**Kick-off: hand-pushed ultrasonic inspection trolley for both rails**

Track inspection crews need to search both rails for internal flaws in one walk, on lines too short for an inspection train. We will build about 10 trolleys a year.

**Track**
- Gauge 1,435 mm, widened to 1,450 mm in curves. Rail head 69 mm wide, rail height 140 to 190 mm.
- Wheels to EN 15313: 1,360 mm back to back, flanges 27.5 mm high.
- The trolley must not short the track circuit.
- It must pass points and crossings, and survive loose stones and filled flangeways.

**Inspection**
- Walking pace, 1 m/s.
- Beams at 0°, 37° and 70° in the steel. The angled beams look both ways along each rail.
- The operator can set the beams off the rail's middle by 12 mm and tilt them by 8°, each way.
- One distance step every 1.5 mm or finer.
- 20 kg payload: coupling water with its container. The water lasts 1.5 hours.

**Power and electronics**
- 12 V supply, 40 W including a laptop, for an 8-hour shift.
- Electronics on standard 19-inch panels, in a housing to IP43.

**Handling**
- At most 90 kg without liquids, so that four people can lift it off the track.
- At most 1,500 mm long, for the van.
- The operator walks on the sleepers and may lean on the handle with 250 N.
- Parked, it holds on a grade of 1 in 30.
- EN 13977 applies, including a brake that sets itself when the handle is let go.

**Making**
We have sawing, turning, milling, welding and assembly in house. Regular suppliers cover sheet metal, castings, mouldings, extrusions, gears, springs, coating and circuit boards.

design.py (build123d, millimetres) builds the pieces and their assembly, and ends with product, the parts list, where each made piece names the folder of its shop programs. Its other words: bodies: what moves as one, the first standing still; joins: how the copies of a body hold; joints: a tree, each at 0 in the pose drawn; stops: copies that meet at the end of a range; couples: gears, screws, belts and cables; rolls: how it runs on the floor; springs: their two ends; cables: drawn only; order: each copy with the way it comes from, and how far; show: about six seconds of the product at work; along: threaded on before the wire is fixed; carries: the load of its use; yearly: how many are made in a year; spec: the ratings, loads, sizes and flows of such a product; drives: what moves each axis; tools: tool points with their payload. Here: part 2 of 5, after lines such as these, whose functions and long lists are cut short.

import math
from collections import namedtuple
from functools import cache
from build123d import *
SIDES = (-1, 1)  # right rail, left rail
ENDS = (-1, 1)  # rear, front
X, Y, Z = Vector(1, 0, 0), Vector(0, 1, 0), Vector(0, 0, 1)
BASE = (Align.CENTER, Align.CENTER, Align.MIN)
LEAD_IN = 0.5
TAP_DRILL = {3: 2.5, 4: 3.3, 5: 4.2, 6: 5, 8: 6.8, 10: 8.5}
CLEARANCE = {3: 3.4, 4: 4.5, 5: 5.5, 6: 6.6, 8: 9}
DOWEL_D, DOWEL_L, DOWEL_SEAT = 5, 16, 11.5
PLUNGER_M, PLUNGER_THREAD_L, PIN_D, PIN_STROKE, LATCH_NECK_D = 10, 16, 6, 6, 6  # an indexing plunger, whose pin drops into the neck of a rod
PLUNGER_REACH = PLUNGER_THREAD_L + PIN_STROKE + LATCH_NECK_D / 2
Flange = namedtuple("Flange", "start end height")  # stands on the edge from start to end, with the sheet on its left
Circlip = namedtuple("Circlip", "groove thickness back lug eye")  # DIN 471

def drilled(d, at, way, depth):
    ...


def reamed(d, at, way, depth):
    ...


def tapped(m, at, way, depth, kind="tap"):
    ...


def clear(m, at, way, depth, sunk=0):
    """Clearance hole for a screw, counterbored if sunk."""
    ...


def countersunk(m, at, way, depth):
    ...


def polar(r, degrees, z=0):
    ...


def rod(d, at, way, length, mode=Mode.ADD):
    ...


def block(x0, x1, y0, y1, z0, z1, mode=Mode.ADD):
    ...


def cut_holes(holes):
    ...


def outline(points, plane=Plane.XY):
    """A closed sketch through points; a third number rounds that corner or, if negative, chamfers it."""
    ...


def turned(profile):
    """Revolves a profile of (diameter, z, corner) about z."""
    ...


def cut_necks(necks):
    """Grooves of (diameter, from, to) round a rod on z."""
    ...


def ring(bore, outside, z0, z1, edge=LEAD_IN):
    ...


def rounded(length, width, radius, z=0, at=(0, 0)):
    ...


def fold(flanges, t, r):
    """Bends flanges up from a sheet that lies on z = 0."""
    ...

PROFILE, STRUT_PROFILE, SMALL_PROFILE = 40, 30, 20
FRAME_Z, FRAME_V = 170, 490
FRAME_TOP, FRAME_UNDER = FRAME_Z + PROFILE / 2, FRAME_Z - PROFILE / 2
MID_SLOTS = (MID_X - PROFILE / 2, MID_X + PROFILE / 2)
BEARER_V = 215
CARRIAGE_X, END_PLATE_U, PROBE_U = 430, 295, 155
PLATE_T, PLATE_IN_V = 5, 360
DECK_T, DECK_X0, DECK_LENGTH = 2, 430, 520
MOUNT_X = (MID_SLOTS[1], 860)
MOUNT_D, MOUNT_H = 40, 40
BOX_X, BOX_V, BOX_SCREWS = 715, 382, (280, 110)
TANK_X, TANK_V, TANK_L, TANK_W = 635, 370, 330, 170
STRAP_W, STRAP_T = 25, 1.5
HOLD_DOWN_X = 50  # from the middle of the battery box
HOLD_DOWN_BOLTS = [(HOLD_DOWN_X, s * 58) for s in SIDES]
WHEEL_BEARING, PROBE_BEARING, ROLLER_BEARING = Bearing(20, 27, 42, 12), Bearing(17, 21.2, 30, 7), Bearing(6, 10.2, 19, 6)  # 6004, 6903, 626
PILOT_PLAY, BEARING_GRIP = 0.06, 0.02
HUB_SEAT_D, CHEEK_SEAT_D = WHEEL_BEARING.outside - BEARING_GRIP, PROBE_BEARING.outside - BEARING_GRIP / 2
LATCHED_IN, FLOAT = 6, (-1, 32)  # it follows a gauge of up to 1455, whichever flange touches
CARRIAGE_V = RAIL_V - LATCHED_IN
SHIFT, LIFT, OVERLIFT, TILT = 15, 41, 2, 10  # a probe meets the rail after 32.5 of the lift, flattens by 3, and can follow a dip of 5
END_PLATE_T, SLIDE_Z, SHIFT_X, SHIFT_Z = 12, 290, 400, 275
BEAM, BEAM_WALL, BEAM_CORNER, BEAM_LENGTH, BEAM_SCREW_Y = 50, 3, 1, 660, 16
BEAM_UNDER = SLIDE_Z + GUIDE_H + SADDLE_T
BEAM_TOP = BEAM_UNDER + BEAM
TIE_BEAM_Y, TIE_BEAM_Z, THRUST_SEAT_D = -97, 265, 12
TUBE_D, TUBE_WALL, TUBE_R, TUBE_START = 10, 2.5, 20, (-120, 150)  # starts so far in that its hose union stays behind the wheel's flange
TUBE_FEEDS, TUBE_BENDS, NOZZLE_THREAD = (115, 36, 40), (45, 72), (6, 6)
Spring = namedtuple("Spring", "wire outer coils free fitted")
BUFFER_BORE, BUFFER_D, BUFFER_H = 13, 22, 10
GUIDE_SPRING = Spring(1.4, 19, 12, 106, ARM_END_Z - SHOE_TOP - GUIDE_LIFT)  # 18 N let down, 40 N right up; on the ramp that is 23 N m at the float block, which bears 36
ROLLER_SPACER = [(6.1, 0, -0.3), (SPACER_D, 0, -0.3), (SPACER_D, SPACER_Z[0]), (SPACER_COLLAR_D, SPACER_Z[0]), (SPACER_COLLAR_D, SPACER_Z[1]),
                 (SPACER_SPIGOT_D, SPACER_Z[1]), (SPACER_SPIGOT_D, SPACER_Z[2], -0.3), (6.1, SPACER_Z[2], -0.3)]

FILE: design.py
def make_roller_spacer():
    with BuildPart() as spacer:
        turned(ROLLER_SPACER)
    return spacer.part


def coil(spring):
    with BuildPart() as tube:
        Cylinder(spring.outer / 2, spring.fitted, align=BASE)
        Cylinder(spring.outer / 2 - spring.wire, spring.fitted, align=BASE, mode=Mode.SUBTRACT)
    return tube.part


def make_guide_spring():
    return coil(GUIDE_SPRING)


def tube_path():
    """Starts along +y and bends down and back, so that the nozzle's jet meets the middle of the rail head."""
    with BuildLine() as path:
        run = Line((0, 0, 0), (0, TUBE_FEEDS[0], 0))
        for angle, feed in zip(TUBE_BENDS, TUBE_FEEDS[1:]):
            centre = run @ 1 + (run % 1).cross(X) * TUBE_R
            bend = ThreePointArc([centre + (run @ 1 - centre).rotate(Axis.X, -a) for a in (0, angle / 2, angle)])
            run = Line(bend @ 1, bend @ 1 + (bend % 1) * feed)
    return path.wire()


NOZZLE_SEAT = tapped(NOZZLE_THREAD[0], tube_path() @ 1, -(tube_path() % 1), NOZZLE_THREAD[1] + 2, "tap core")


def make_water_tube():
    with BuildPart() as tube:
        with BuildSketch(Plane.XZ):
            Circle(TUBE_D / 2)
            Circle(TUBE_D / 2 - TUBE_WALL, mode=Mode.SUBTRACT)
        sweep(path=tube_path())
        cut_holes([NOZZLE_SEAT])
    return tube.part


# Side shift: an M8 screw, captive in the follower's tie beam, draws the arm of the probe beam. Its shank slides in the stand, which carries the float's spring and latch
SHIFT_ARM_W, SHIFT_ARM_T, SHIFT_ARM_R, SHIFT_ARM_LIP, SHIFT_LIP_V, SHIFT_ARM_BOLTS = 50, 6, 9, 52, 444, 15
SHIFT_NUT_D, SHIFT_NUT_L, SHIFT_NUT_FLANGE, NUT_SCREW_R = 14, 13, (30, 5), 11
NUT_FACE_V = SHIFT_LIP_V + SHIFT_ARM_T
STAND_W, STAND_IN_V, UPRIGHT_V, STAND_BASE, STAND_TOP, STAND_SCREW_X = 2 * PLUNGER_REACH, 350, (504, 524), 20, 100, 12.5
SHANK_D, JOURNAL_D, END_PLAY = 12, 8, 0.1  # the tail nut takes 3 N m, which is 110 MPa on the journal's shoulder
KNOB_D, KNOB_L, KNOB_BORE, KNOB_FLAT = 26, 14, 6, 2.5
THRUST_FLANGE, THRUST_L = (18, 3), 23.5
THRUST_V, FLOAT_LATCH_V = CARRIAGE_V + TIE_BEAM_Y - SMALL_PROFILE / 2 - THRUST_FLANGE[1], sum(UPRIGHT_V) / 2
FLOAT_SPRING = Spring(1.6, 16, 36, 220, THRUST_V - UPRIGHT_V[1])  # 58 to 41 N on the two rollers; the steepest cant pulls a carriage back with 15 N
SHIFT_ARM_FLAT = CARRIAGE_V + BEAM / 2 - NUT_FACE_V - SHIFT_ARM_R
SHIFT_ARM_FLANGES = [Flange((SHIFT_ARM_FLAT, -SHIFT_ARM_W / 2), (SHIFT_ARM_FLAT, SHIFT_ARM_W / 2), SHIFT_ARM_LIP)]
SHIFT_ARM_HOLES = [clear(6, (BEAM / 2, s * SHIFT_ARM_BOLTS, 0), Z, SHIFT_ARM_T) for s in SIDES]
SHIFT_ARM_SEAT = reamed(SHIFT_NUT_D, (SHIFT_ARM_FLAT + SHIFT_ARM_R, 0, BEAM_UNDER - SHIFT_Z), X, SHIFT_ARM_T)
SHIFT_LIP_HOLES = [clear(3, SHIFT_ARM_SEAT.at + Y * s * NUT_SCREW_R, X, SHIFT_ARM_T) for s in SIDES]
SHIFT_NUT_HOLES = [tapped(3, (s * NUT_SCREW_R, 0, 0), Z, SHIFT_NUT_FLANGE[1], "tap through") for s in SIDES]
SHIFT_NUT = [(8, -SHIFT_NUT_L), (SHIFT_NUT_D - PILOT_PLAY, -SHIFT_NUT_L, -LEAD_IN), (SHIFT_NUT_D - PILOT_PLAY, 0), (SHIFT_NUT_FLANGE[0], 0),
             (SHIFT_NUT_FLANGE[0], SHIFT_NUT_FLANGE[1], -0.3), (8, SHIFT_NUT_FLANGE[1])]
STAND_SIDE = [(v - FRAME_V, *rest) for v, *rest in (
    (STAND_IN_V, 0), (UPRIGHT_V[1], 0), (UPRIGHT_V[1], STAND_TOP, 3), (UPRIGHT_V[0], STAND_TOP, 3), (UPRIGHT_V[0], STAND_BASE, 7), (STAND_IN_V, STAND_BASE, 3))]
STAND_SCREW_HOLES = [clear(6, (e * STAND_SCREW_X, 0, STAND_BASE), -Z, STAND_BASE) for e in ENDS]
STAND_BORE = reamed(SHANK_D + 0.5, (0, UPRIGHT_V[0] - FRAME_V, SHIFT_Z - FRAME_TOP), Y, UPRIGHT_V[1] - UPRIGHT_V[0])
STAND_LATCH_HOLES = [tapped(PLUNGER_M, (e * STAND_W / 2, FLOAT_LATCH_V - FRAME_V, SHIFT_Z - FRAME_TOP), -e * X, PLUNGER_THREAD_L + 2) for e in ENDS]  # one for each hand
# The screw's origin is its shoulder on the thrust bush; the knob and the shank stop the nut at the ends of the thread
SCREW_THREAD_Z = (NUT_FACE_V - SHIFT_NUT_L - SHIFT - THRUST_V, NUT_FACE_V + SHIFT_NUT_FLANGE[1] + SHIFT - THRUST_V)
SCREW_Z0, JOURNAL_L, SCREW_TAIL = SCREW_THREAD_Z[0] - KNOB_L, THRUST_L + END_PLAY, 10
SHIFT_SCREW = [(0, SCREW_Z0), (KNOB_BORE - PILOT_PLAY, SCREW_Z0, -LEAD_IN), (KNOB_BORE - PILOT_PLAY, SCREW_THREAD_Z[0]), (8, SCREW_THREAD_Z[0], -0.6), (8, SCREW_THREAD_Z[1]),
               (SHANK_D, SCREW_THREAD_Z[1], -0.3), (SHANK_D, 0, -0.4), (JOURNAL_D - PILOT_PLAY, 0), (JOURNAL_D - PILOT_PLAY, JOURNAL_L), (5, JOURNAL_L),
               (5, JOURNAL_L + SCREW_TAIL, -0.6), (0, JOURNAL_L + SCREW_TAIL)]
SHIFT_SCREW_NECKS = [(6.2, SCREW_THREAD_Z[1] - 3, SCREW_THREAD_Z[1]), (LATCH_NECK_D, FLOAT_LATCH_V - THRUST_V - PIN_D / 2, FLOAT_LATCH_V - THRUST_V + PIN_D / 2 - FLOAT[0])]
THRUST_BUSH = [(JOURNAL_D, 0, -LEAD_IN), (THRUST_FLANGE[0], 0, -0.3), THRUST_FLANGE, (THRUST_SEAT_D + 0.04, THRUST_FLANGE[1]),
               (THRUST_SEAT_D + 0.04, THRUST_L, -LEAD_IN), (JOURNAL_D, THRUST_L, -0.3)]
SHIFT_KNOB = ring(KNOB_BORE, KNOB_D, 0, KNOB_L)
SHIFT_KNOB_HOLES = [tapped(4, (KNOB_D / 2, 0, KNOB_L / 2), -X, KNOB_D / 2 - 2, "tap through")]


def make_shift_arm():
    """Lies upside down: its top face is z = 0, and x runs inward from the outer face of the beam."""
    with BuildPart() as arm:
        block(0, SHIFT_ARM_FLAT, -SHIFT_ARM_W / 2, SHIFT_ARM_W / 2, 0, SHIFT_ARM_T)
        fold(SHIFT_ARM_FLANGES, SHIFT_ARM_T, SHIFT_ARM_R)
        cut_holes([*SHIFT_ARM_HOLES, SHIFT_ARM_SEAT, *SHIFT_LIP_HOLES])
    return arm.part


def make_shift_nut():
    with BuildPart() as nut:
        turned(SHIFT_NUT)
        cut_holes(SHIFT_NUT_HOLES)
    return nut.part


def make_shift_stand():
    with BuildPart() as stand:
        extrude(outline(STAND_SIDE, Plane.YZ), amount=STAND_W / 2, both=True)
        cut_holes([*STAND_SCREW_HOLES, STAND_BORE, *STAND_LATCH_HOLES])
    return stand.part


def make_shift_screw():
    with BuildPart() as screw:
        turned(SHIFT_SCREW)
        cut_necks(SHIFT_SCREW_NECKS)
        block(KNOB_FLAT, 8, -8, 8, SCREW_Z0, SCREW_Z0 + KNOB_L - 2, Mode.SUBTRACT)
    return screw.part


def make_shift_knob():
    with BuildPart() as knob:
        turned(SHIFT_KNOB)
        cut_holes(SHIFT_KNOB_HOLES)
    return knob.part


def make_thrust_bush():
    with BuildPart() as bush:
        turned(THRUST_BUSH)
    return bush.part


def make_float_spring():
    return coil(FLOAT_SPRING)


# Lift and tilt: two sprung rods in ball bushes guide each slider. Pulled up by its stem, it is caught by a plunger
PROBE_Z, TILT_Z, SLIDER_TOP = 135, 235, 275
FORK_T, FORK_IN, FORK_LEG, BRIDGE_H, CAP_SCREW_X, CAP_H = 32, 53, 12, 24, 12, 25
SLIDER_L, SLIDER_W, SLIDER_LEG = 130, 30, 12
ROD_X, ROD_D, ROD_SEAT, STEM_D, STEM_SEAT, STEM_STUD = 50, 10, 8, 10, 12, (6, 10)
BUSH_D, BUSH_FLANGE, BUSH_NOSE_D, BUSH_TOP, STOP_SLEEVE_D, STOP_SLEEVE_L = 24, (28, 11), 14, BEAM + 4, BUFFER_D, 12
BUSH_CIRCLIP = Circlip(22.9, 1.2, 3, 4.4, 2)  # holds the bush up against the down stop, where two buffers catch a dropped probe with 2 kN
BUSH_GROOVE = (BUSH_CIRCLIP.groove, BEAM, BEAM + 1.5)  # wide enough for the tolerance of the tube
BALL_BUSH = (ROD_D, 19, 29)  # LM10UU, two in each lift bush
LATCH_L, LATCH_OUT, LATCH_H, LATCH_SCREW_X = 38, 12, 20, 13
ROD_TOP = BEAM_UNDER + BUSH_TOP + LIFT + BUFFER_H
ROD_LENGTH = ROD_TOP - SLIDER_TOP + ROD_SEAT
LIFT_SPRING = Spring(1.2, 18, 10, 87, BEAM_UNDER - BUSH_FLANGE[1] - SLIDER_TOP)  # two, with the filled probe's weight, press 53 N on the rail
CEILING = BRIDGE_H / 2 / math.cos(math.radians(TILT)) + SLIDER_W / 2 * math.tan(math.radians(TILT))  # the bridge meets it at full tilt
SLIDER_H = SLIDER_TOP - TILT_Z
LEG_X = (FORK_T / 2, FORK_T / 2 + SLIDER_LEG)
SLIDER_HOLES = [*[reamed(ROD_D, (e * ROD_X, 0, SLIDER_H), -Z, ROD_SEAT) for e in ENDS], *[clear(5, (e * ROD_X, 0, SLIDER_H), -Z, SLIDER_H - CEILING) for e in ENDS],
                tapped(8, (0, 0, SLIDER_H), -Z, STEM_SEAT + 2), drilled(8.4, (LEG_X[1], 0, 0), -X, SLIDER_LEG)]
LIFT_ROD = [(0, 0), (ROD_D - 0.04, 0, -LEAD_IN), (ROD_D - 0.04, ROD_LENGTH, -LEAD_IN), (0, ROD_LENGTH)]  # under its chrome
LIFT_ROD_HOLES = [tapped(5, (0, 0, 0), Z, 10), tapped(5, (0, 0, ROD_LENGTH), -Z, 10)]
BUSH_NOSE = SLIDER_TOP + OVERLIFT - BEAM_UNDER
BUSH_SEAT_D, BUSH_FLOOR = BALL_BUSH[1] + 0.03, BUSH_TOP - 2 * BALL_BUSH[2]
LIFT_BUSH = [(ROD_D + 1, BUSH_NOSE, -0.3), (BUSH_NOSE_D, BUSH_NOSE, -0.3), (BUSH_NOSE_D, -BUSH_FLANGE[1]), (BUSH_FLANGE[0], -BUSH_FLANGE[1], -LEAD_IN), (BUSH_FLANGE[0], 0),
             (BUSH_D + 0.04, 0), (BUSH_D + 0.04, BUSH_TOP, -LEAD_IN), (BUSH_SEAT_D, BUSH_TOP, -LEAD_IN), (BUSH_SEAT_D, BUSH_FLOOR), (ROD_D + 1, BUSH_FLOOR)]
KNOB_CLEAR = 6  # over the latch block at the down stop, so that the buffers catch a dropped probe and the knob never lands
STEM_L, STEM_LATCH_Z = BEAM_TOP + LATCH_H + LIFT + KNOB_CLEAR - SLIDER_TOP, BEAM_TOP + LATCH_H / 2 - SLIDER_TOP
LIFT_STEM = [(0, -STEM_SEAT), (8, -STEM_SEAT, -0.6), (8, 0), (STEM_D, 0, -0.3), (STEM_D, STEM_L, -LEAD_IN), (STEM_STUD[0], STEM_L),
             (STEM_STUD[0], STEM_L + STEM_STUD[1], -0.6), (0, STEM_L + STEM_STUD[1])]
STEM_NECKS = [(6.2, -2.5, 0), (LATCH_NECK_D, STEM_LATCH_Z - PIN_D / 2 - OVERLIFT, STEM_LATCH_Z + PIN_D / 2), (4.5, STEM_L, STEM_L + 2)]
LATCH_SCREW_HOLES = [clear(4, (e * LATCH_SCREW_X, 0, LATCH_H), -Z, LATCH_H, 4) for e in ENDS]
LATCH_BORE, LATCH_THREAD = reamed(STEM_D + 0.5, (0, 0, 0), Z, LATCH_H), tapped(PLUNGER_M, (0, -PLUNGER_REACH, LATCH_H / 2), Y, PLUNGER_THREAD_L + 2)
STOP_SLEEVE = ring(CLEARANCE[5], STOP_SLEEVE_D, 0, STOP_SLEEVE_L)
BEAM_BUSH_HOLES = [reamed(BUSH_D, (p * PROBE_U + e * ROD_X, 0, 0), Z, BEAM) for p in ENDS for e in ENDS]
BEAM_SADDLE_HOLES = [clear(5, (e * END_PLATE_U, s * BEAM_SCREW_Y, 0), Z, BEAM) for e in ENDS for s in SIDES]
BEAM_ARM_HOLES = [clear(6, (SHIFT_X - CARRIAGE_X + e * SHIFT_ARM_BOLTS, 0, 0), Z, BEAM) for e in ENDS]
BEAM_SLEEVE = ring(CLEARANCE[6], 11, BEAM_WALL, BEAM)  # carries a bolt's pull down to the lower wall
BEAM_SLEEVE_WAYS = [drilled(BEAM_SLEEVE[1][0] + 0.2, h.at + Z * BEAM, -Z, BEAM_WALL) for h in BEAM_SADDLE_HOLES + BEAM_ARM_HOLES]
BEAM_LATCH_HOLES = [*[drilled(STEM_D + 1, (p * PROBE_U, 0, 0), Z, BEAM) for p in ENDS],
                    *[tapped(4, (p * PROBE_U + e * LATCH_SCREW_X, 0, BEAM), -Z, BEAM_WALL, "tap through") for p in ENDS for e in ENDS]]
BEAM_HOLES = BEAM_BUSH_HOLES + BEAM_SADDLE_HOLES + BEAM_ARM_HOLES + BEAM_SLEEVE_WAYS + BEAM_LATCH_HOLES


def make_probe_beam():
    with BuildPart() as beam:
        with BuildSketch(Plane.YZ):
            with Locations((0, BEAM / 2)):
                RectangleRounded(BEAM, BEAM, BEAM_CORNER)
                Rectangle(BEAM - 2 * BEAM_WALL, BEAM - 2 * BEAM_WALL, mode=Mode.SUBTRACT)
        extrude(amount=BEAM_LENGTH / 2, both=True)
        cut_holes(BEAM_HOLES)
    return beam.part


def make_beam_sleeve():
    with BuildPart() as sleeve:
        turned(BEAM_SLEEVE)
    return sleeve.part


def slider_plan():
    return rounded(SLIDER_L, SLIDER_W, 4, CEILING)


def make_slider():
    """The fork is clamped against its leg."""
    with BuildPart() as slider:
        extrude(slider_plan(), amount=SLIDER_H - CEILING)
        block(*LEG_X, -SLIDER_W / 2, SLIDER_W / 2, -BRIDGE_H / 2, CEILING)
        cut_holes(SLIDER_HOLES)
    return slider.part


def make_lift_rod():
    with BuildPart() as lift_rod:
        turned(LIFT_ROD)
        cut_holes(LIFT_ROD_HOLES)
    return lift_rod.part


def make_lift_bush():
    with BuildPart() as bush:
        turned(LIFT_BUSH)
        cut_necks([BUSH_GROOVE])
    return bush.part


def make_lift_stem():
    with BuildPart() as stem:
        turned(LIFT_STEM)
        cut_necks(STEM_NECKS)
    return stem.part


def latch_plan():
    return rounded(LATCH_L, PLUNGER_REACH + LATCH_OUT, 4, at=(0, (LATCH_OUT - PLUNGER_REACH) / 2))


def make_latch_block():
    with BuildPart() as latch:
        extrude(latch_plan(), amount=LATCH_H)
        cut_holes([*LATCH_SCREW_HOLES, LATCH_BORE, LATCH_THREAD])
    return latch.part


def make_stop_sleeve():
    with BuildPart() as sleeve:
        turned(STOP_SLEEVE)
    return sleeve.part


def make_lift_spring():
    return coil(LIFT_SPRING)


# ---------------------------------------------------------------- wheel probe: z runs outward along its axle from the middle of the tyre
PROBE_D, PROBE_HALF, TREAD_HALF, PROBE_WALL, PROBE_SHOULDER = 165, 38, 34, 2.5, 20
BEAD_D, BEAD_RIB, BEAD_SQUEEZE = 70, (76, 2), 0.5
CHEEK_D, CHEEK_Z0, CHEEK_BOSS_D, CHEEK_THROAT = 88, 29, 42, 24
RING_D, RING_Z1, RING_PCD, RING_SCREWS = 94, 44, 57, 6
SEAL, SEAL_Z, SEAL_CONE = (22, 28, 4), 33, (19.5, 3.5)  # shaft seal 22 x 28 x 4, led on by a cone of 20 degrees (ISO 6194)
PROBE_BEARING_Z, SHIM = 41, (PROBE_BEARING.bore, 21, 1)
AXLE_CIRCLIP = Circlip(16.2, 1, 2.3, 3.8, 1.7)  # takes the 200 N with which the fill pushes each cheek out, so that a probe stays shut off its fork
CHEEK_FACE, CHEEK_Z1 = PROBE_HALF + BEAD_RIB[1], PROBE_BEARING_Z + PROBE_BEARING.width - 0.5
STUB_D, STUB_FLAT, AXLE_OUT, WIRE_BORE, WIRE_Z, FORK_PLAY = 16, 7, 88, 8, 21, 0.3
FORK_OUT, SHIM_Z = FORK_IN + FORK_LEG, PROBE_BEARING_Z + PROBE_BEARING.width
SOCKET_THREAD, SOCKET_DEPTH = (12, 1), 8  # M12 x 1 circular connector
SOCKET_SHANK, SOCKET_DIMPLE = (10, 10), 1  # a probe's socket is soldered first, pushed in without turning and held by a set screw in its dimple
both_ends = lambda half: half + [(d, -z, *corner) for d, z, *corner in half[::-1]]
PROBE_TYRE = both_ends([(PROBE_D, TREAD_HALF, PROBE_SHOULDER), (CHEEK_D, PROBE_HALF), (BEAD_RIB[0], PROBE_HALF), (BEAD_RIB[0], CHEEK_FACE, 0.5), (BEAD_D, CHEEK_FACE, 0.5),
                        (BEAD_D, PROBE_HALF - PROBE_WALL), (CHEEK_D, PROBE_HALF - PROBE_WALL), (PROBE_D - 2 * PROBE_WALL, TREAD_HALF - PROBE_WALL, PROBE_SHOULDER - PROBE_WALL)])
BEAD_SEAT = PROBE_HALF - PROBE_WALL + BEAD_SQUEEZE
CHEEK = [(CHEEK_THROAT, CHEEK_Z0, -LEAD_IN), (CHEEK_D, CHEEK_Z0, 3), (CHEEK_D, BEAD_SEAT, 1), (BEAD_D, BEAD_SEAT), (BEAD_D, CHEEK_FACE, -LEAD_IN),
         (CHEEK_BOSS_D - PILOT_PLAY, CHEEK_FACE), (CHEEK_BOSS_D - PILOT_PLAY, CHEEK_Z1, -LEAD_IN), (CHEEK_SEAT_D, CHEEK_Z1, -LEAD_IN),
         (CHEEK_SEAT_D, PROBE_BEARING_Z), (SEAL[1], PROBE_BEARING_Z, -0.3), (SEAL[1], SEAL_Z), (CHEEK_THROAT, SEAL_Z)]
CLAMP_RING = [(CHEEK_BOSS_D, CHEEK_FACE, -LEAD_IN), (BEAD_RIB[0], CHEEK_FACE), (BEAD_RIB[0], PROBE_HALF, -0.3), (RING_D, PROBE_HALF, 1), (RING_D, RING_Z1, 3), (CHEEK_BOSS_D, RING_Z1, -LEAD_IN)]
RING_PATTERN = [polar(RING_PCD / 2, k * 360 / RING_SCREWS) for k in range(RING_SCREWS)]
# The probe is filled through the outer cheek's valve with its axle upright. The tyre's wall leads the air up to the other cheek's rim, and a vent on to the open plug
FILLER_AT, FILLER_WAY, VENT_D, VENT_Z = polar(RING_PCD / 2, 180 / RING_SCREWS), 10.5, 2.5, 33.5
CHEEK_VENT = drilled(VENT_D, FILLER_AT * CHEEK_D / RING_PCD + Z * VENT_Z, -FILLER_AT.normalized(), (CHEEK_D - RING_PCD) / 2)
CHEEK_HOLES = [*[tapped(4, p + Z * CHEEK_FACE, -Z, 7) for p in RING_PATTERN], tapped(5, FILLER_AT + Z * CHEEK_FACE, -Z, CHEEK_FACE - CHEEK_Z0, "tap through")]
RING_SCREW_HOLES = [countersunk(4, p + Z * RING_Z1, -Z, RING_Z1 - CHEEK_FACE) for p in RING_PATTERN]
CLAMP_RING_HOLES = [*RING_SCREW_HOLES, drilled(FILLER_WAY, FILLER_AT + Z * RING_Z1, -Z, RING_Z1 - CHEEK_FACE)]
CIRCLIP_Z, STUB_Z = SHIM_Z + SHIM[2], FORK_IN - FORK_PLAY
AXLE_HALF = [(SEAL[0], PROBE_BEARING_Z - SEAL_CONE[1]), (SEAL_CONE[0], PROBE_BEARING_Z), (PROBE_BEARING.bore, PROBE_BEARING_Z), (PROBE_BEARING.bore, STUB_Z - 1), (STUB_D - 0.04, STUB_Z)]
PROBE_AXLE = [(0, -FORK_OUT - 1), (STUB_D - 0.04, -FORK_OUT - 1, -LEAD_IN), *both_ends(AXLE_HALF)[len(AXLE_HALF):], *AXLE_HALF, (STUB_D - 0.04, AXLE_OUT, -LEAD_IN), (0, AXLE_OUT)]
AXLE_GROOVES = [(AXLE_CIRCLIP.groove, e * CIRCLIP_Z, e * (CIRCLIP_Z + AXLE_CIRCLIP.thickness + 0.1)) for e in ENDS]
WIRE_BORE_END, SOCKET_BACK = WIRE_Z - WIRE_BORE, AXLE_OUT - SOCKET_SHANK[1]
SOCKET_SEAT = reamed(SOCKET_SHANK[0], (0, 0, AXLE_OUT), -Z, SOCKET_SHANK[1] + 1)
SOCKET_CORE = drilled(SOCKET_SEAT.d - 0.2, SOCKET_SEAT.at, -Z, SOCKET_SEAT.depth + 1)
PROBE_AXLE_BORES = [drilled(WIRE_BORE, (0, 0, AXLE_OUT), -Z, AXLE_OUT - WIRE_BORE_END), SOCKET_CORE, SOCKET_SEAT]
WIRE_HOLE = drilled(WIRE_BORE, (0, -SEAL[0] / 2, WIRE_Z), Y, SEAL[0] / 2)
SOCKET_SET_SCREW = tapped(3, (0, STUB_D / 2, AXLE_OUT - SOCKET_SHANK[1] / 2), -Y, (STUB_D - SOCKET_SHANK[0]) / 2 + 0.5, "tap through")
AXLE_PIN_HOLE = reamed(DOWEL_D, (SEAL[0] / 2, 0, 0), -X, SEAL[0])
AXLE_FLATS = [(STUB_FLAT, -FORK_OUT - 1, -STUB_Z), (STUB_FLAT, STUB_Z, FORK_OUT + 1)]  # height, from, to
COAX_D, COAX_PITCH = 1.2, 2

# Three transducers aim at the contact patch through water and glycol, for 70, 0 and 37 degrees in the steel.
# The straight beam runs 53 in the liquid, so that the rail top's echo repeats at a depth of 197, below the foot
LIQUID_SPEED, SHEAR_SPEED, BEAM_ANGLES = 1600, 3230, (70, 0, -37)
SEAT_ANGLES = [round(math.degrees(math.asin(LIQUID_SPEED / SHEAR_SPEED * math.sin(math.radians(a)))), 1) for a in BEAM_ANGLES]
TRANSDUCER_D, TRANSDUCER_L, LEAD_DEPTH, FACET, FACE_R, HOLDER_T, HOLDER_TOP, HOLDER_KNEE = 14, 12, 8, 22, 26, 24, (25, 18), -8
LEAD_SLOT_W, LEAD_STUB = 4, (2, 10)
SOUND = [polar(1, a - 90) for a in SEAT_ANGLES]
FACES = [Vector(k * FACET / 2, -FACE_R) + polar(k * FACET / 2, a) for k, a in zip((-1, 0, 1), SEAT_ANGLES)]


def holder_outline():
    rear, front = FACES[0] - polar(FACET / 2, SEAT_ANGLES[0]), FACES[2] + polar(FACET / 2, SEAT_ANGLES[2])
    corners = [(rear - SOUND[0] * FACET, 4), (rear, 1), (Vector(-FACET / 2, -FACE_R), 7), (Vector(FACET / 2, -FACE_R), 7), (front, 1), (front - SOUND[2] * FACET, 4),
               *[(Vector(e * HOLDER_TOP[0], y), 6) for e in (1, -1) for y in (HOLDER_KNEE, HOLDER_TOP[1])[::e]]]
    return [(p.X, p.Y, r) for p, r in corners]


HOLDER_BORE = reamed(SEAL[0] + 0.05, (0, 0, HOLDER_T / 2), -Z, HOLDER_T)
LEAD_SLOTS = [(p + way * LEAD_SLOT_W, p - way * LEAD_DEPTH) for p, way in zip(FACES, SOUND)]  # open to each seat's mouth, for the transducer's side lead
HOLDER_SEATS = [drilled(TRANSDUCER_D + 0.1, p, -way, TRANSDUCER_L) for p, way in zip(FACES, SOUND)]
HOLDER_PIN_HOLE = reamed(DOWEL_D, (HOLDER_TOP[0], 0, 0), -X, 2 * HOLDER_TOP[0])  # a dowel through block and axle keeps the beams' aim within 0.05 degrees
BRIDGE_Y = TILT_Z - PROBE_Z
FORK_SIDE = [(FORK_IN, STUB_FLAT), (FORK_OUT, STUB_FLAT), (FORK_OUT, BRIDGE_Y + BRIDGE_H / 2, 22), (-FORK_OUT, BRIDGE_Y + BRIDGE_H / 2, 22), (-FORK_OUT, STUB_FLAT),
             (-FORK_IN, STUB_FLAT), (-FORK_IN, BRIDGE_Y - BRIDGE_H / 2, 10), (FORK_IN, BRIDGE_Y - BRIDGE_H / 2, 10)]
FORK_HOLES = [tapped(8, (FORK_T / 2, 0, BRIDGE_Y), -X, FORK_T, "tap through"),
              *[tapped(4, (e * CAP_SCREW_X, s * (FORK_IN + FORK_LEG / 2), STUB_FLAT), Z, 11) for s in SIDES for e in ENDS]]
CAP_TOP = STUB_FLAT - 1  # the gap lets the cap draw the axle's flat against the fork
CAP_HOLES = [clear(4, (e * CAP_SCREW_X, CAP_TOP - CAP_H, 0), Y, CAP_H) for e in ENDS]


def make_probe_tyre():
    # it is filled with water and glycol to 0.35 bar, and flattens on the rail to a patch 45 long
    with BuildPart() as tyre:
        turned(PROBE_TYRE)
    return tyre.part


def make_cheek():
    with BuildPart() as cheek:
        turned(CHEEK)
        cut_holes([*CHEEK_HOLES, CHEEK_VENT])
    return cheek.part


def make_clamp_ring():
    with BuildPart() as clamp:
        turned(CLAMP_RING)
        cut_holes(CLAMP_RING_HOLES)
    return clamp.part


def make_probe_axle():
    with BuildPart() as axle:
        turned(PROBE_AXLE)
        cut_necks(AXLE_GROOVES)
        cut_holes([*PROBE_AXLE_BORES, WIRE_HOLE, SOCKET_SET_SCREW, AXLE_PIN_HOLE])
        for height, z0, z1 in AXLE_FLATS:
            block(-SEAL[0], SEAL[0], height, SEAL[0], z0, z1, Mode.SUBTRACT)
    return axle.part


def make_potting():
    """Injected at the cross hole once the socket is in, it fills the axle round the three leads and shuts the liquid out"""
    d, bend = WIRE_BORE - 0.04, 4 * COAX_D
    with BuildPart() as resin:
        rod(d, (0, 0, WIRE_BORE_END), Z, SOCKET_BACK - WIRE_BORE_END)
        rod(d - 0.04, (0, 0, WIRE_Z), -Y, SEAL[0] / 2 - 1)
        for x in (-COAX_PITCH, 0, COAX_PITCH):
            with BuildLine() as way:
                FilletPolyline((x, -SEAL[0], WIRE_Z), (x, 0, WIRE_Z), (x, 0, AXLE_OUT), radius=bend)
            with BuildSketch(Plane(way.wire() @ 0, z_dir=Y)):
                Circle(COAX_D / 2)
            sweep(path=way.wire(), mode=Mode.SUBTRACT)
    return resin.part

def make_transducer_block():
    with BuildPart() as holder:
        with BuildSketch():
            add(outline(holder_outline()))
            for mouth, end in LEAD_SLOTS:
                SlotCenterPoint((mouth + end) / 2, end, LEAD_SLOT_W, mode=Mode.SUBTRACT)
        extrude(amount=HOLDER_T / 2, both=True)
        cut_holes([HOLDER_BORE, *HOLDER_SEATS, HOLDER_PIN_HOLE])
    return holder.part


def make_fork():
    with BuildPart() as fork:
        extrude(outline(FORK_SIDE, Plane.YZ), amount=FORK_T / 2, both=True)
        cut_holes(FORK_HOLES)
    return fork.part


def cap_side():
    with BuildSketch() as side:
        add(outline([(-FORK_T / 2, CAP_TOP), (-FORK_T / 2, CAP_TOP - CAP_H), (FORK_T / 2, CAP_TOP - CAP_H), (FORK_T / 2, CAP_TOP)]))
        with Locations((0, STUB_D / 2)):
            SlotCenterToCenter(STUB_D, STUB_D, rotation=90, mode=Mode.SUBTRACT)
    return side.sketch


def make_axle_cap():
    with BuildPart() as cap:
        extrude(cap_side(), amount=FORK_LEG / 2, both=True)
        cut_holes(CAP_HOLES)
    return cap.part


# ---------------------------------------------------------------- cabinet: a 19-inch case of 7 units (IEC 60297)
CASE_X0, CASE_X1, CASE_W, CASE_H, CASE_T, CASE_R = 322, 905, 520, 374, 1.5, 1.5
CASE_Z0 = FRAME_TOP + MOUNT_H
CASE_Z1, CASE_MID, CASE_X, CASE_L = CASE_Z0 + CASE_H, CASE_Z0 + CASE_H / 2, (CASE_X0 + CASE_X1) / 2, CASE_X1 - CASE_X0
POST_LONG, POST_SHORT, POST_WALLS, POST_BOSS, POST_PORT = 50, 35, (5, 6), 14, 9
POST_LENGTH = CASE_H - 2 * CASE_T
HOOD_H, WALL_H, SEAM_Z, SEAM_X, COVER_GAP, RELIEF = 80, 314, 535, (440, 800), 2, 2
STRIP_H, STRIP_T = 36, 2
# Against rain, both covers have a lip at each end, sealant fills the gaps at the posts, and gaskets seal the door and the end panel
LIP_H, LIP_SCREW_Y, LIP_SCREW_Z = 22, 75, 12
DOOR_GASKET, DOOR_GASKET_W, DOOR_GASKET_T = (506, 368), 10, 21  # a hollow profile, drawn solid
PANEL_GASKET_W, PANEL_GASKET_T, PANEL_X = 18, 3, CASE_X1 + 2
DOOR_D, DOOR_GAP, PANE_T, PANE_Y, PANE_H, PANE_LAP, WINDOW_FAR = 18.5, 1, 3, (-212, 252), 340, 12, 220
HINGE_DZ, HINGE_H, HINGE_D, HINGE_LEAF, HINGE_T, HINGE_SCREW = 92, 24, 8, (-17, 23), 2, (-11, 18)
HINGE_AT = Vector(CASE_X0 - DOOR_GAP / 2, -CASE_W / 2 - HINGE_D / 2 - 0.5, CASE_MID)
UNIT, RACK_W, RACK_HOLES_Y, RACK_T, RACK_R = 44.45, 482.6, 232.5, 2, 2
RACK_CENTRE, BLANK_CENTRE = -2 * UNIT, 1.5 * UNIT  # from the middle of the case: 3 units of boards under 4 blank ones
RACK_SCREWS_Z, BLANK_SCREWS_Z = [RACK_CENTRE + e * 28.575 for e in ENDS], [BLANK_CENTRE + e * 50.8 for e in ENDS]
LATCH_Z = -BLANK_SCREWS_Z[0]
SHELF_W, SHELF_L, SHELF_RIM, SHELF_POST, SHELF_POST_AT = 430, 460, 16, 30, [(765, s * 195) for s in SIDES]
SHELF_Z = CASE_Z0 + CASE_T + SHELF_POST
PANEL_T, PANEL_W, PANEL_H, PANEL_SCREW_Y, PANEL_SCREW_Z = 2, 470, 368, 224, (-160, 0, 160)
PANEL_SCREWS = [(s * PANEL_SCREW_Y, z) for s in SIDES for z in PANEL_SCREW_Z] + [(s * LIP_SCREW_Y, e * (CASE_H / 2 - LIP_SCREW_Z)) for e in ENDS for s in SIDES]
SOCKET_Z = 310
SOCKET_Y = {"probe 1": -150, "probe 2": -110, "probe 3": 150, "probe 4": 110, "power": -190, "laptop": -55, "data": 0, "encoder": 55}
SWITCH_AT, SWITCH_CUT = (-150, 340), (19, 12.7)
CLINCH_HOLE, STANDOFF_D, STANDOFF_L = 5.4, 4.2, 10
BOARD_T, BOARD_Z, BOARD_EDGE, BOARD_CORNER = 1.6, SHELF_Z + STANDOFF_L, 5, 3
SUPPLY_SIZE, SUPPLY_XY = (120, 90), (440, -120)
PULSER_SIZE, PULSER_XY = (140, 160), [(690, s * 105) for s in SIDES]
DIGITISER_SIZE, DIGITISER_XY, DIGITISER_EARS = (140, 95, 22), (470, 80), 160
CONVERTER_SIZE, CONVERTER_XY, CONVERTER_EARS = (74, 74, 32), (560, -125), 88
SUPPLY_PLUGS = {"battery": (50, -22), "switch": (-50, -22), "laptop": (0, -36), "encoder": (52, 8), "pulser 1": (30, 38), "pulser 2": (-4, 38), "trigger": (-52, 24), "data": (-52, 6)}
PULSER_PLUGS = {"control": (-63, -8), "echo": (-52, 70), "probe a": (62, -36), "probe b": (62, 36)}
board_corners = lambda size: [(e * (size[0] / 2 - BOARD_EDGE), s * (size[1] / 2 - BOARD_EDGE)) for e in ENDS for s in SIDES]
STANDOFFS_XY = [(cx + x, cy + y) for (cx, cy), size in [(SUPPLY_XY, SUPPLY_SIZE), *[(xy, PULSER_SIZE) for xy in PULSER_XY]] for x, y in board_corners(size)]
DIGITISER_SCREWS = [(DIGITISER_XY[0] + e * DIGITISER_EARS / 2, DIGITISER_XY[1]) for e in ENDS]
CONVERTER_SCREWS = [(CONVERTER_XY[0], CONVERTER_XY[1] + s * CONVERTER_EARS / 2) for s in SIDES]

# A post stands about its middle, with its outer corner on the z axis and its long leg along x; its walls give each screw 1.2 diameters of thread
POST_THREADS = [tapped(5, (POST_PORT, POST_PORT, e * POST_LENGTH / 2), -e * Z, 14, "tap core") for e in ENDS]
DOOR_POST_HOLES = [tapped(5, (0, CASE_W / 2 - RACK_HOLES_Y, e * z), X, POST_WALLS[1], "tap through") for z in (*RACK_SCREWS_Z, BLANK_SCREWS_Z[0]) for e in ENDS]
HINGE_POST_HOLES = DOOR_POST_HOLES + [tapped(3, (HINGE_SCREW[1] - DOOR_GAP / 2, 0, e * HINGE_DZ), Y, POST_WALLS[0], "tap through") for e in ENDS]
END_POST_HOLES = [tapped(4, (CASE_W / 2 - PANEL_SCREW_Y, 0, z), Y, POST_WALLS[0], "tap through") for z in PANEL_SCREW_Z]
POST_SCREWS_XY = [(e * (CASE_L / 2 - POST_PORT), s * (CASE_W / 2 - POST_PORT)) for e in ENDS for s in SIDES]
WALL_X = (-CASE_L / 2 + POST_LONG + COVER_GAP, CASE_L / 2 - POST_SHORT - COVER_GAP)
LIP_Y = [CASE_W / 2 - leg - COVER_GAP for leg in (POST_SHORT, POST_LONG)]


@cache
def post_section():
    with BuildSketch() as section:
        add(outline([(0, 0, 2), (POST_LONG, 0, 0.5), (POST_LONG, POST_WALLS[0], 0.5), (POST_BOSS, POST_WALLS[0], 0.5), (POST_BOSS, POST_BOSS, 4),
                     (POST_WALLS[1], POST_BOSS, 0.5), (POST_WALLS[1], POST_SHORT, 0.5), (0, POST_SHORT, 0.5)]))
        with Locations((POST_PORT, POST_PORT)):
            Circle(TAP_DRILL[5] / 2, mode=Mode.SUBTRACT)
    return section.sketch


def post(holes):
    with BuildPart() as upright:
        extrude(post_section(), amount=POST_LENGTH / 2, both=True)
        cut_holes(POST_THREADS + holes)
    return upright.part


def make_hinge_post():
    return post(HINGE_POST_HOLES)


def make_latch_post():
    return post(DOOR_POST_HOLES)


def make_end_post():
    return post(END_POST_HOLES)


def cover_flanges(width, height):
    """The two lips, then the two walls."""
    x, y = CASE_L / 2 - CASE_T - CASE_R, width / 2 - CASE_T - CASE_R
    lips = [Flange((e * x, -e * half), (e * x, e * half), LIP_H) for e, half in zip(ENDS, LIP_Y)]
    return lips + [Flange((WALL_X[0], -y), (WALL_X[1], -y), height), Flange((WALL_X[1], y), (WALL_X[0], y), height)]


TOP_FLANGES, BOTTOM_FLANGES = cover_flanges(CASE_W, HOOD_H), cover_flanges(CASE_W - 2 * CASE_T, WALL_H)
LIP_NUT_HOLES = [drilled(CLINCH_HOLE, (CASE_L / 2, s * LIP_SCREW_Y, LIP_SCREW_Z), -X, CASE_T) for s in SIDES]


def cover_plan():
    return rounded(CASE_L, CASE_W, 2)


def cover(flanges, seam_d, seam_z, holes):
    """A tray of sheet whose corners lie on the posts."""
    with BuildPart() as sheet:
        with BuildSketch():
            add(cover_plan())
            for start, end, _ in flanges:
                edge = Vector(end) - Vector(start)
                with Locations(Plane(Vector(start) + edge / 2, edge, Z).location):
                    Rectangle(edge.length + 2 * RELIEF, 20, align=(Align.CENTER, Align.MAX), mode=Mode.SUBTRACT)
                    with GridLocations(edge.length + RELIEF, 0, 2, 1):
                        SlotOverall(2 * RELIEF, RELIEF, rotation=90, mode=Mode.SUBTRACT)
        extrude(amount=CASE_T)
        fold(flanges, CASE_T, CASE_R)
        cut_holes([clear(5, xy, Z, CASE_T) for xy in POST_SCREWS_XY] + LIP_NUT_HOLES + holes)
        cut_holes([drilled(seam_d, (x - CASE_X, -CASE_W / 2, seam_z), Y, CASE_W) for x in SEAM_X])
    return sheet.part


def sealant_bead(length):
    """Fills the gap between a cover and a post, from the outer face at y = 0 to the end of the bend's relief."""
    depth = CASE_T + CASE_R + RELIEF / 2
    with BuildPart() as bead:
        block(-COVER_GAP / 2, COVER_GAP / 2, 0, depth, 0, length)
        rod(COVER_GAP, (0, depth, 0), Z, length)
    return bead.part


def make_top_cover():
    return cover(TOP_FLANGES, CLEARANCE[4], CASE_Z1 - SEAM_Z, [])


def make_seam_strip():
    """Stiffens the lower edge of the top cover from post to post."""
    with BuildPart() as strip:
        extrude(rounded(WALL_X[1] - WALL_X[0], STRIP_H, 2, -STRIP_T / 2, (sum(WALL_X) / 2, STRIP_H / 2)), amount=STRIP_T)
        cut_holes([clear(4, (x - CASE_X, SEAM_Z - CASE_Z1 + HOOD_H, -STRIP_T / 2), Z, STRIP_T) for x in SEAM_X])
    return strip.part


def make_bottom_cover():
    holes = [clear(8, (x - CASE_X, s * BEARER_V), Z, CASE_T) for x in MOUNT_X for s in SIDES] + [clear(4, (x - CASE_X, y), Z, CASE_T) for x, y in SHELF_POST_AT]
    return cover(BOTTOM_FLANGES, CLINCH_HOLE, SEAM_Z - CASE_Z0, holes)


# The door and the flat panels lie with x across the cabinet, y upward and z toward the front of the trolley
DOOR_FLAT = (CASE_W / 2 - CASE_T - CASE_R, CASE_H / 2 - CASE_T - CASE_R)
DOOR_CORNERS = [(-DOOR_FLAT[0], -DOOR_FLAT[1]), (DOOR_FLAT[0], -DOOR_FLAT[1]), DOOR_FLAT, (-DOOR_FLAT[0], DOOR_FLAT[1])]
DOOR_FLANGES = [Flange(a, b, DOOR_D) for a, b in zip(DOOR_CORNERS, DOOR_CORNERS[1:] + DOOR_CORNERS[:1])]
DOOR_X = CASE_X0 - DOOR_GAP - DOOR_D


def make_door():
    y0 = PANE_Y[0] + PANE_LAP
    with BuildPart() as door:
        with BuildSketch():
            Rectangle(2 * DOOR_FLAT[0], 2 * DOOR_FLAT[1])
            with Locations(((y0 + WINDOW_FAR) / 2, 0)):
                RectangleRounded(WINDOW_FAR - y0, PANE_H - 2 * PANE_LAP, 8, mode=Mode.SUBTRACT)
        extrude(amount=CASE_T)
        fold(DOOR_FLANGES, CASE_T, CASE_R)
        cut_holes([drilled(6, (RACK_HOLES_Y, LATCH_Z), Z, CASE_T)])
        cut_holes([clear(3, (-CASE_W / 2, e * HINGE_DZ, HINGE_AT.X + HINGE_SCREW[0] - DOOR_X), X, CASE_T) for e in ENDS])
    return door.part


def make_door_pane():
    with BuildPart() as pane:
        extrude(rounded(PANE_Y[1] - PANE_Y[0], PANE_H, 3, at=(sum(PANE_Y) / 2, 0)), amount=PANE_T)
        cut_holes([drilled(6, (RACK_HOLES_Y, LATCH_Z), Z, PANE_T)])
    return pane.part


def make_end_panel():
    with BuildPart() as panel:
        extrude(rounded(PANEL_W, PANEL_H, 4), amount=PANEL_T)
        cut_holes([clear(4, at, Z, PANEL_T) for at in PANEL_SCREWS])
        cut_holes([drilled(SOCKET_THREAD[0] + 0.2, (y, SOCKET_Z - CASE_MID), Z, PANEL_T) for y in SOCKET_Y.values()])
    return panel.part


def gasket(size, width, thickness, screws=()):
    with BuildPart() as seal:
        with BuildSketch():
            RectangleRounded(*size, 4)
            RectangleRounded(size[0] - 2 * width, size[1] - 2 * width, 2, mode=Mode.SUBTRACT)
        extrude(amount=thickness)
        cut_holes([clear(4, at, Z, thickness) for at in screws])
    return seal.part


def make_door_gasket():
    return gasket(DOOR_GASKET, DOOR_GASKET_W, DOOR_GASKET_T)


def make_panel_gasket():
    return gasket((PANEL_W, PANEL_H), PANEL_GASKET_W, PANEL_GASKET_T, PANEL_SCREWS)


def make_blank_panel():
    with BuildPart() as panel:
        extrude(rounded(RACK_W, 4 * UNIT - 0.8, 2, at=(0, BLANK_CENTRE)), amount=RACK_T)
        cut_holes([clear(6, (s * RACK_HOLES_Y, z), Z, RACK_T) for s in SIDES for z in BLANK_SCREWS_Z] + [clear(6, (RACK_HOLES_Y, LATCH_Z), Z, RACK_T)])
    return panel.part


# The board rack's origin lies under the middle of its front face
RACK_X = CASE_X0 - RACK_T
RACK_BEND, RACK_H = RACK_T + RACK_R, CASE_MID + RACK_CENTRE + 1.5 * UNIT - 0.4 - SHELF_Z
SHELF_FLAT = SHELF_W / 2 - RACK_BEND
RACK_FLANGES = [Flange((20, -SHELF_FLAT), (SHELF_L, -SHELF_FLAT), SHELF_RIM), Flange((SHELF_L, SHELF_FLAT), (20, SHELF_FLAT), SHELF_RIM),
                Flange((RACK_BEND, SHELF_FLAT - RACK_BEND), (RACK_BEND, RACK_BEND - SHELF_FLAT), RACK_H)]


def make_board_rack():
    on_shelf = lambda xy: (xy[0] - RACK_X, xy[1], 0)
    with BuildPart() as rack:
        block(RACK_BEND, 20, RACK_BEND - SHELF_FLAT, SHELF_FLAT - RACK_BEND, 0, RACK_T)
        block(20, SHELF_L, -SHELF_FLAT, SHELF_FLAT, 0, RACK_T)
        fold(RACK_FLANGES, RACK_T, RACK_R)
        block(0, RACK_T, -RACK_W / 2, RACK_W / 2, RACK_BEND + RACK_T, RACK_H)
        cut_holes([clear(6, (0, s * RACK_HOLES_Y, CASE_MID + z - SHELF_Z), X, RACK_T) for s in SIDES for z in RACK_SCREWS_Z])
        with Locations((0, SWITCH_AT[0], SWITCH_AT[1] - SHELF_Z)):
            Box(3 * RACK_T, *SWITCH_CUT, mode=Mode.SUBTRACT)
        cut_holes([drilled(STANDOFF_D, on_shelf(xy), Z, RACK_T) for xy in STANDOFFS_XY] + [clear(4, on_shelf(xy), Z, RACK_T) for xy in SHELF_POST_AT + DIGITISER_SCREWS + CONVERTER_SCREWS])
    return rack.part


def bare_board(size):
    with BuildPart() as board:
        extrude(rounded(*size, BOARD_CORNER), amount=BOARD_T)
        cut_holes([drilled(3.2, xy, Z, BOARD_T) for xy in board_corners(size)])
    return board.part


def make_supply_board():
    """Fuse, 5 V rail, encoder input, and a firing sequencer with a USB link"""
    return bare_board(SUPPLY_SIZE)


def make_pulser_board():
    """A 180 V supply, six spike pulsers, a multiplexer and a receiver with 90 dB of gain range for one rail"""
    return bare_board(PULSER_SIZE)


# ---------------------------------------------------------------- battery box, canister and laptop
BOX_FOOT, BOX_RIM, BOX_H, BOX_WALL, BOX_FLOOR = (352, 200), (366, 212), 228, 2.5, 4
LID_SKIRT, LID_SHOULDER, LID_TOP, LID_Z = (392, 228), (388, 224), (352, 164), (196, 246, 283)  # heights of the skirt's edge, the shoulder and the top
LID_GROOVE, LID_GROOVE_W, LID_RECESS, LID_RECESS_X = 10, 34, (26, 18, 5), 135
GRIP_W, HOOD_OUT, BOX_GRIP_OUT, BOX_GRIP_Z = 120, 22, 20, (166, 188)
BATTERY, CRADLE_T, TERMINAL_X, HOLD_DOWN, GUARD = (240, 95, 130), 20, -85, (50, 140), (50, 64, 14)  # the hold-down bar carries the battery guard
GUARD_HOLES = [clear(3, (0, s * 24, GUARD[2]), -Z, GUARD[2], 10.5) for s in SIDES]
HOLD_DOWN_THREADS = [tapped(3, (HOLD_DOWN_X, h.at.Y, PLATE_T), -Z, PLATE_T, "tap through") for h in GUARD_HOLES]
BOX_CABLE_Z, POWER_LEAD_D = BOX_FLOOR + BATTERY[2] + PLATE_T + GUARD[2] / 2, 7
GLAND_D, GLAND_NUT, BOX_DRAFT = 16, (22, 5), (BOX_RIM[0] - BOX_FOOT[0]) / 2 / BOX_H  # M16 x 1.5, square to the wall
GLAND_HOLE = drilled(GLAND_D + 0.2, (BOX_FOOT[0] / 2 + BOX_DRAFT * BOX_CABLE_Z, 0, BOX_CABLE_Z), Vector(-1, 0, BOX_DRAFT).normalized(), BOX_WALL)
TANK_H, TANK_R, TANK_WALL, TANK_CAP, TANK_CAP_X, TANK_OUTLET_Z = 370, 30, 2, (100, 48), 75, 38
LAPTOP, LAPTOP_XY, LAPTOP_FOOT, SCREEN_T, SCREEN_LEAN = (294, 346, 34), (573, 52), 2, 14, 12
LAPTOP_HINGE = Vector(LAPTOP[0] / 2 - SCREEN_T / 2, 0, LAPTOP_FOOT + LAPTOP[2] + SCREEN_T / 2)
KNUCKLE, SCREEN_CROWN, LAPTOP_SEAM = 40, 10, (26, 1)
GEL_PAD, GEL_PAD_X = (110, 100, 2.5), (445, 655)  # tacky pads keep the laptop from sliding; the rear one stands out from under it
LAPTOP_STRAP_W, LAPTOP_STRAP_X = 15, LAPTOP_XY[0] - 45  # between the touch pad and the keys
COCK_AT, COCK_BARREL, COCK_SCREW_Y = Vector(MID_SLOTS[0], 60, FRAME_UNDER), Vector(-26, 0, -38), 25


def make_battery_cradle():
    with BuildPart() as cradle:
        with BuildSketch():
            RectangleRounded(BOX_FOOT[0] - 2 * BOX_WALL, BOX_FOOT[1] - 2 * BOX_WALL, 14)
            Rectangle(BATTERY[0] - 1, BATTERY[1] - 1, mode=Mode.SUBTRACT)
            with GridLocations(*BOX_SCREWS, 2, 2):
                Circle(10, mode=Mode.SUBTRACT)
            with Locations(HOLD_DOWN_BOLTS):
                RectangleRounded(20, 30, 5, mode=Mode.SUBTRACT)
        extrude(amount=CRADLE_T)
    return cradle.part


def make_hold_down():
    with BuildPart() as bar:
        extrude(rounded(*HOLD_DOWN, 5, at=(HOLD_DOWN_X, 0)), amount=PLATE_T)
        cut_holes([clear(6, xy, Z, PLATE_T) for xy in HOLD_DOWN_BOLTS] + HOLD_DOWN_THREADS)
    return bar.part


def make_battery_box():
    size_at = lambda z, more: [a + (b - a) * z / BOX_H + 2 * more for a, b in zip(BOX_FOOT, BOX_RIM)]
    with BuildPart() as box:
        loft([rounded(*BOX_FOOT, 16), rounded(*BOX_RIM, 16, BOX_H)])
        for z in (BOX_H - 62, BOX_H - 46):  # ribs round the wall
            extrude(rounded(*size_at(z, 4), 20, z), amount=6)
        for e in ENDS:  # grips, open underneath
            wall = e * size_at(BOX_GRIP_Z[1], 0)[0] / 2
            block(wall - e * BOX_WALL, wall + e * BOX_GRIP_OUT, -GRIP_W / 2, GRIP_W / 2, *BOX_GRIP_Z)
            block(wall, wall + e * (BOX_GRIP_OUT - BOX_WALL), BOX_WALL - GRIP_W / 2, GRIP_W / 2 - BOX_WALL, BOX_GRIP_Z[0], BOX_GRIP_Z[1] - BOX_WALL, Mode.SUBTRACT)
        loft([rounded(*size_at(z, -BOX_WALL), 14, z) for z in (BOX_FLOOR, BOX_H)], mode=Mode.SUBTRACT)
        block(-STRAP_W / 2 - 1, STRAP_W / 2 + 1, -BOX_RIM[1], BOX_RIM[1], 0, STRAP_T, Mode.SUBTRACT)
        cut_holes([clear(6, (e * BOX_SCREWS[0] / 2, s * BOX_SCREWS[1] / 2), Z, BOX_FLOOR) for e in ENDS for s in SIDES] + [clear(6, xy, Z, BOX_FLOOR) for xy in HOLD_DOWN_BOLTS])
        rod(GLAND_HOLE.d, GLAND_HOLE.at - GLAND_HOLE.way * BOX_WALL, GLAND_HOLE.way, 3 * BOX_WALL, Mode.SUBTRACT)
    return box.part


def make_battery_lid():
    """A skirt, a bevelled crown with a strap groove, notches in its slopes, and a recess and a grip hood at each end."""
    skirt, shoulder, top = LID_Z
    inside = lambda size: [a - 2 * BOX_WALL for a in size]
    with BuildPart() as lid:
        loft([rounded(*LID_SKIRT, 18, skirt), rounded(*LID_SHOULDER, 18, shoulder), rounded(*LID_TOP, 10, top)], ruled=True)
        for e in ENDS:
            root, tip = e * (LID_SKIRT[0] / 2 - 5), e * (LID_SKIRT[0] / 2 + HOOD_OUT)
            extrude(outline([(root, skirt), (tip, skirt), (tip, shoulder - 24, 6), (root, shoulder - 4)], Plane.XZ), amount=GRIP_W / 2, both=True)
            block(e * LID_SKIRT[0] / 2, tip - e * BOX_WALL, BOX_WALL - GRIP_W / 2, GRIP_W / 2 - BOX_WALL, skirt, shoulder - 28, Mode.SUBTRACT)
        extrude(rounded(*inside(LID_SHOULDER), 16, skirt), amount=BOX_H - skirt, mode=Mode.SUBTRACT)
        extrude(rounded(*inside(BOX_RIM), 14, BOX_H), amount=shoulder - BOX_WALL - BOX_H, mode=Mode.SUBTRACT)
        extrude(rounded(LID_TOP[0] - 60, LID_TOP[1] - 40, 10, BOX_H), amount=top - LID_GROOVE - BOX_WALL - BOX_H, mode=Mode.SUBTRACT)
        block(-LID_GROOVE_W / 2, LID_GROOVE_W / 2, -LID_SKIRT[1], LID_SKIRT[1], top - LID_GROOVE, top, Mode.SUBTRACT)
        for e in ENDS:
            extrude(rounded(*LID_RECESS[:2], 4, top, (e * LID_RECESS_X, 0)), amount=-LID_RECESS[2], mode=Mode.SUBTRACT)
        for s in SIDES:
            block(-85, 85, s * (LID_TOP[1] / 2 - 4), s * LID_SKIRT[1], shoulder, top, Mode.SUBTRACT)
            for e in ENDS:
                block(e * (LID_TOP[0] / 2 - 14), e * LID_SKIRT[0], s * 24, s * 72, shoulder, top, Mode.SUBTRACT)
    return lid.part


def strap(path, width=STRAP_W):
    # a closed loop of webbing round a section; a cam buckle draws it tight
    with BuildPart() as loop:
        with BuildSketch(Plane.YZ):
            inner = add(outline(path))
            offset(amount=STRAP_T)
            add(inner, mode=Mode.SUBTRACT)
        extrude(amount=width / 2, both=True)
    return loop.part


def make_box_strap():
    side = [(BOX_FOOT[1] / 2 + 0.2, STRAP_T), (LID_SKIRT[1] / 2, LID_Z[0]), (LID_SHOULDER[1] / 2, LID_Z[1]), (LID_TOP[1] / 2 - 4, LID_Z[2] - LID_GROOVE)]
    return strap(side + [(-y, z) for y, z in side[::-1]])


def make_tank_strap():
    return strap([(-TANK_W / 2, -DECK_T), (TANK_W / 2, -DECK_T), (TANK_W / 2, TANK_H, TANK_R), (-TANK_W / 2, TANK_H, TANK_R)])


def make_laptop_strap():
    """Runs round the laptop's base; its lower run, between the feet, is glued to the cabinet."""
    half, top = LAPTOP[1] / 2, LAPTOP_FOOT + LAPTOP[2]
    return strap([(-half, STRAP_T), (half, STRAP_T), (half, top, 4), (-half, top, 4)], LAPTOP_STRAP_W)


def make_battery():
    with BuildPart() as battery:
        extrude(rounded(*BATTERY[:2], 4), amount=BATTERY[2])
        for s in SIDES:
            rod(10, (TERMINAL_X, s * 25, BATTERY[2]), Z, 10)
    return battery.part


def make_fuse_block():
    with BuildPart() as fuse:
        extrude(rounded(*GUARD[:2], 4), amount=GUARD[2])
        block(-10, 10, 8, 14, GUARD[2], GUARD[2] + 10)
        cut_holes(GUARD_HOLES)
    return fuse.part
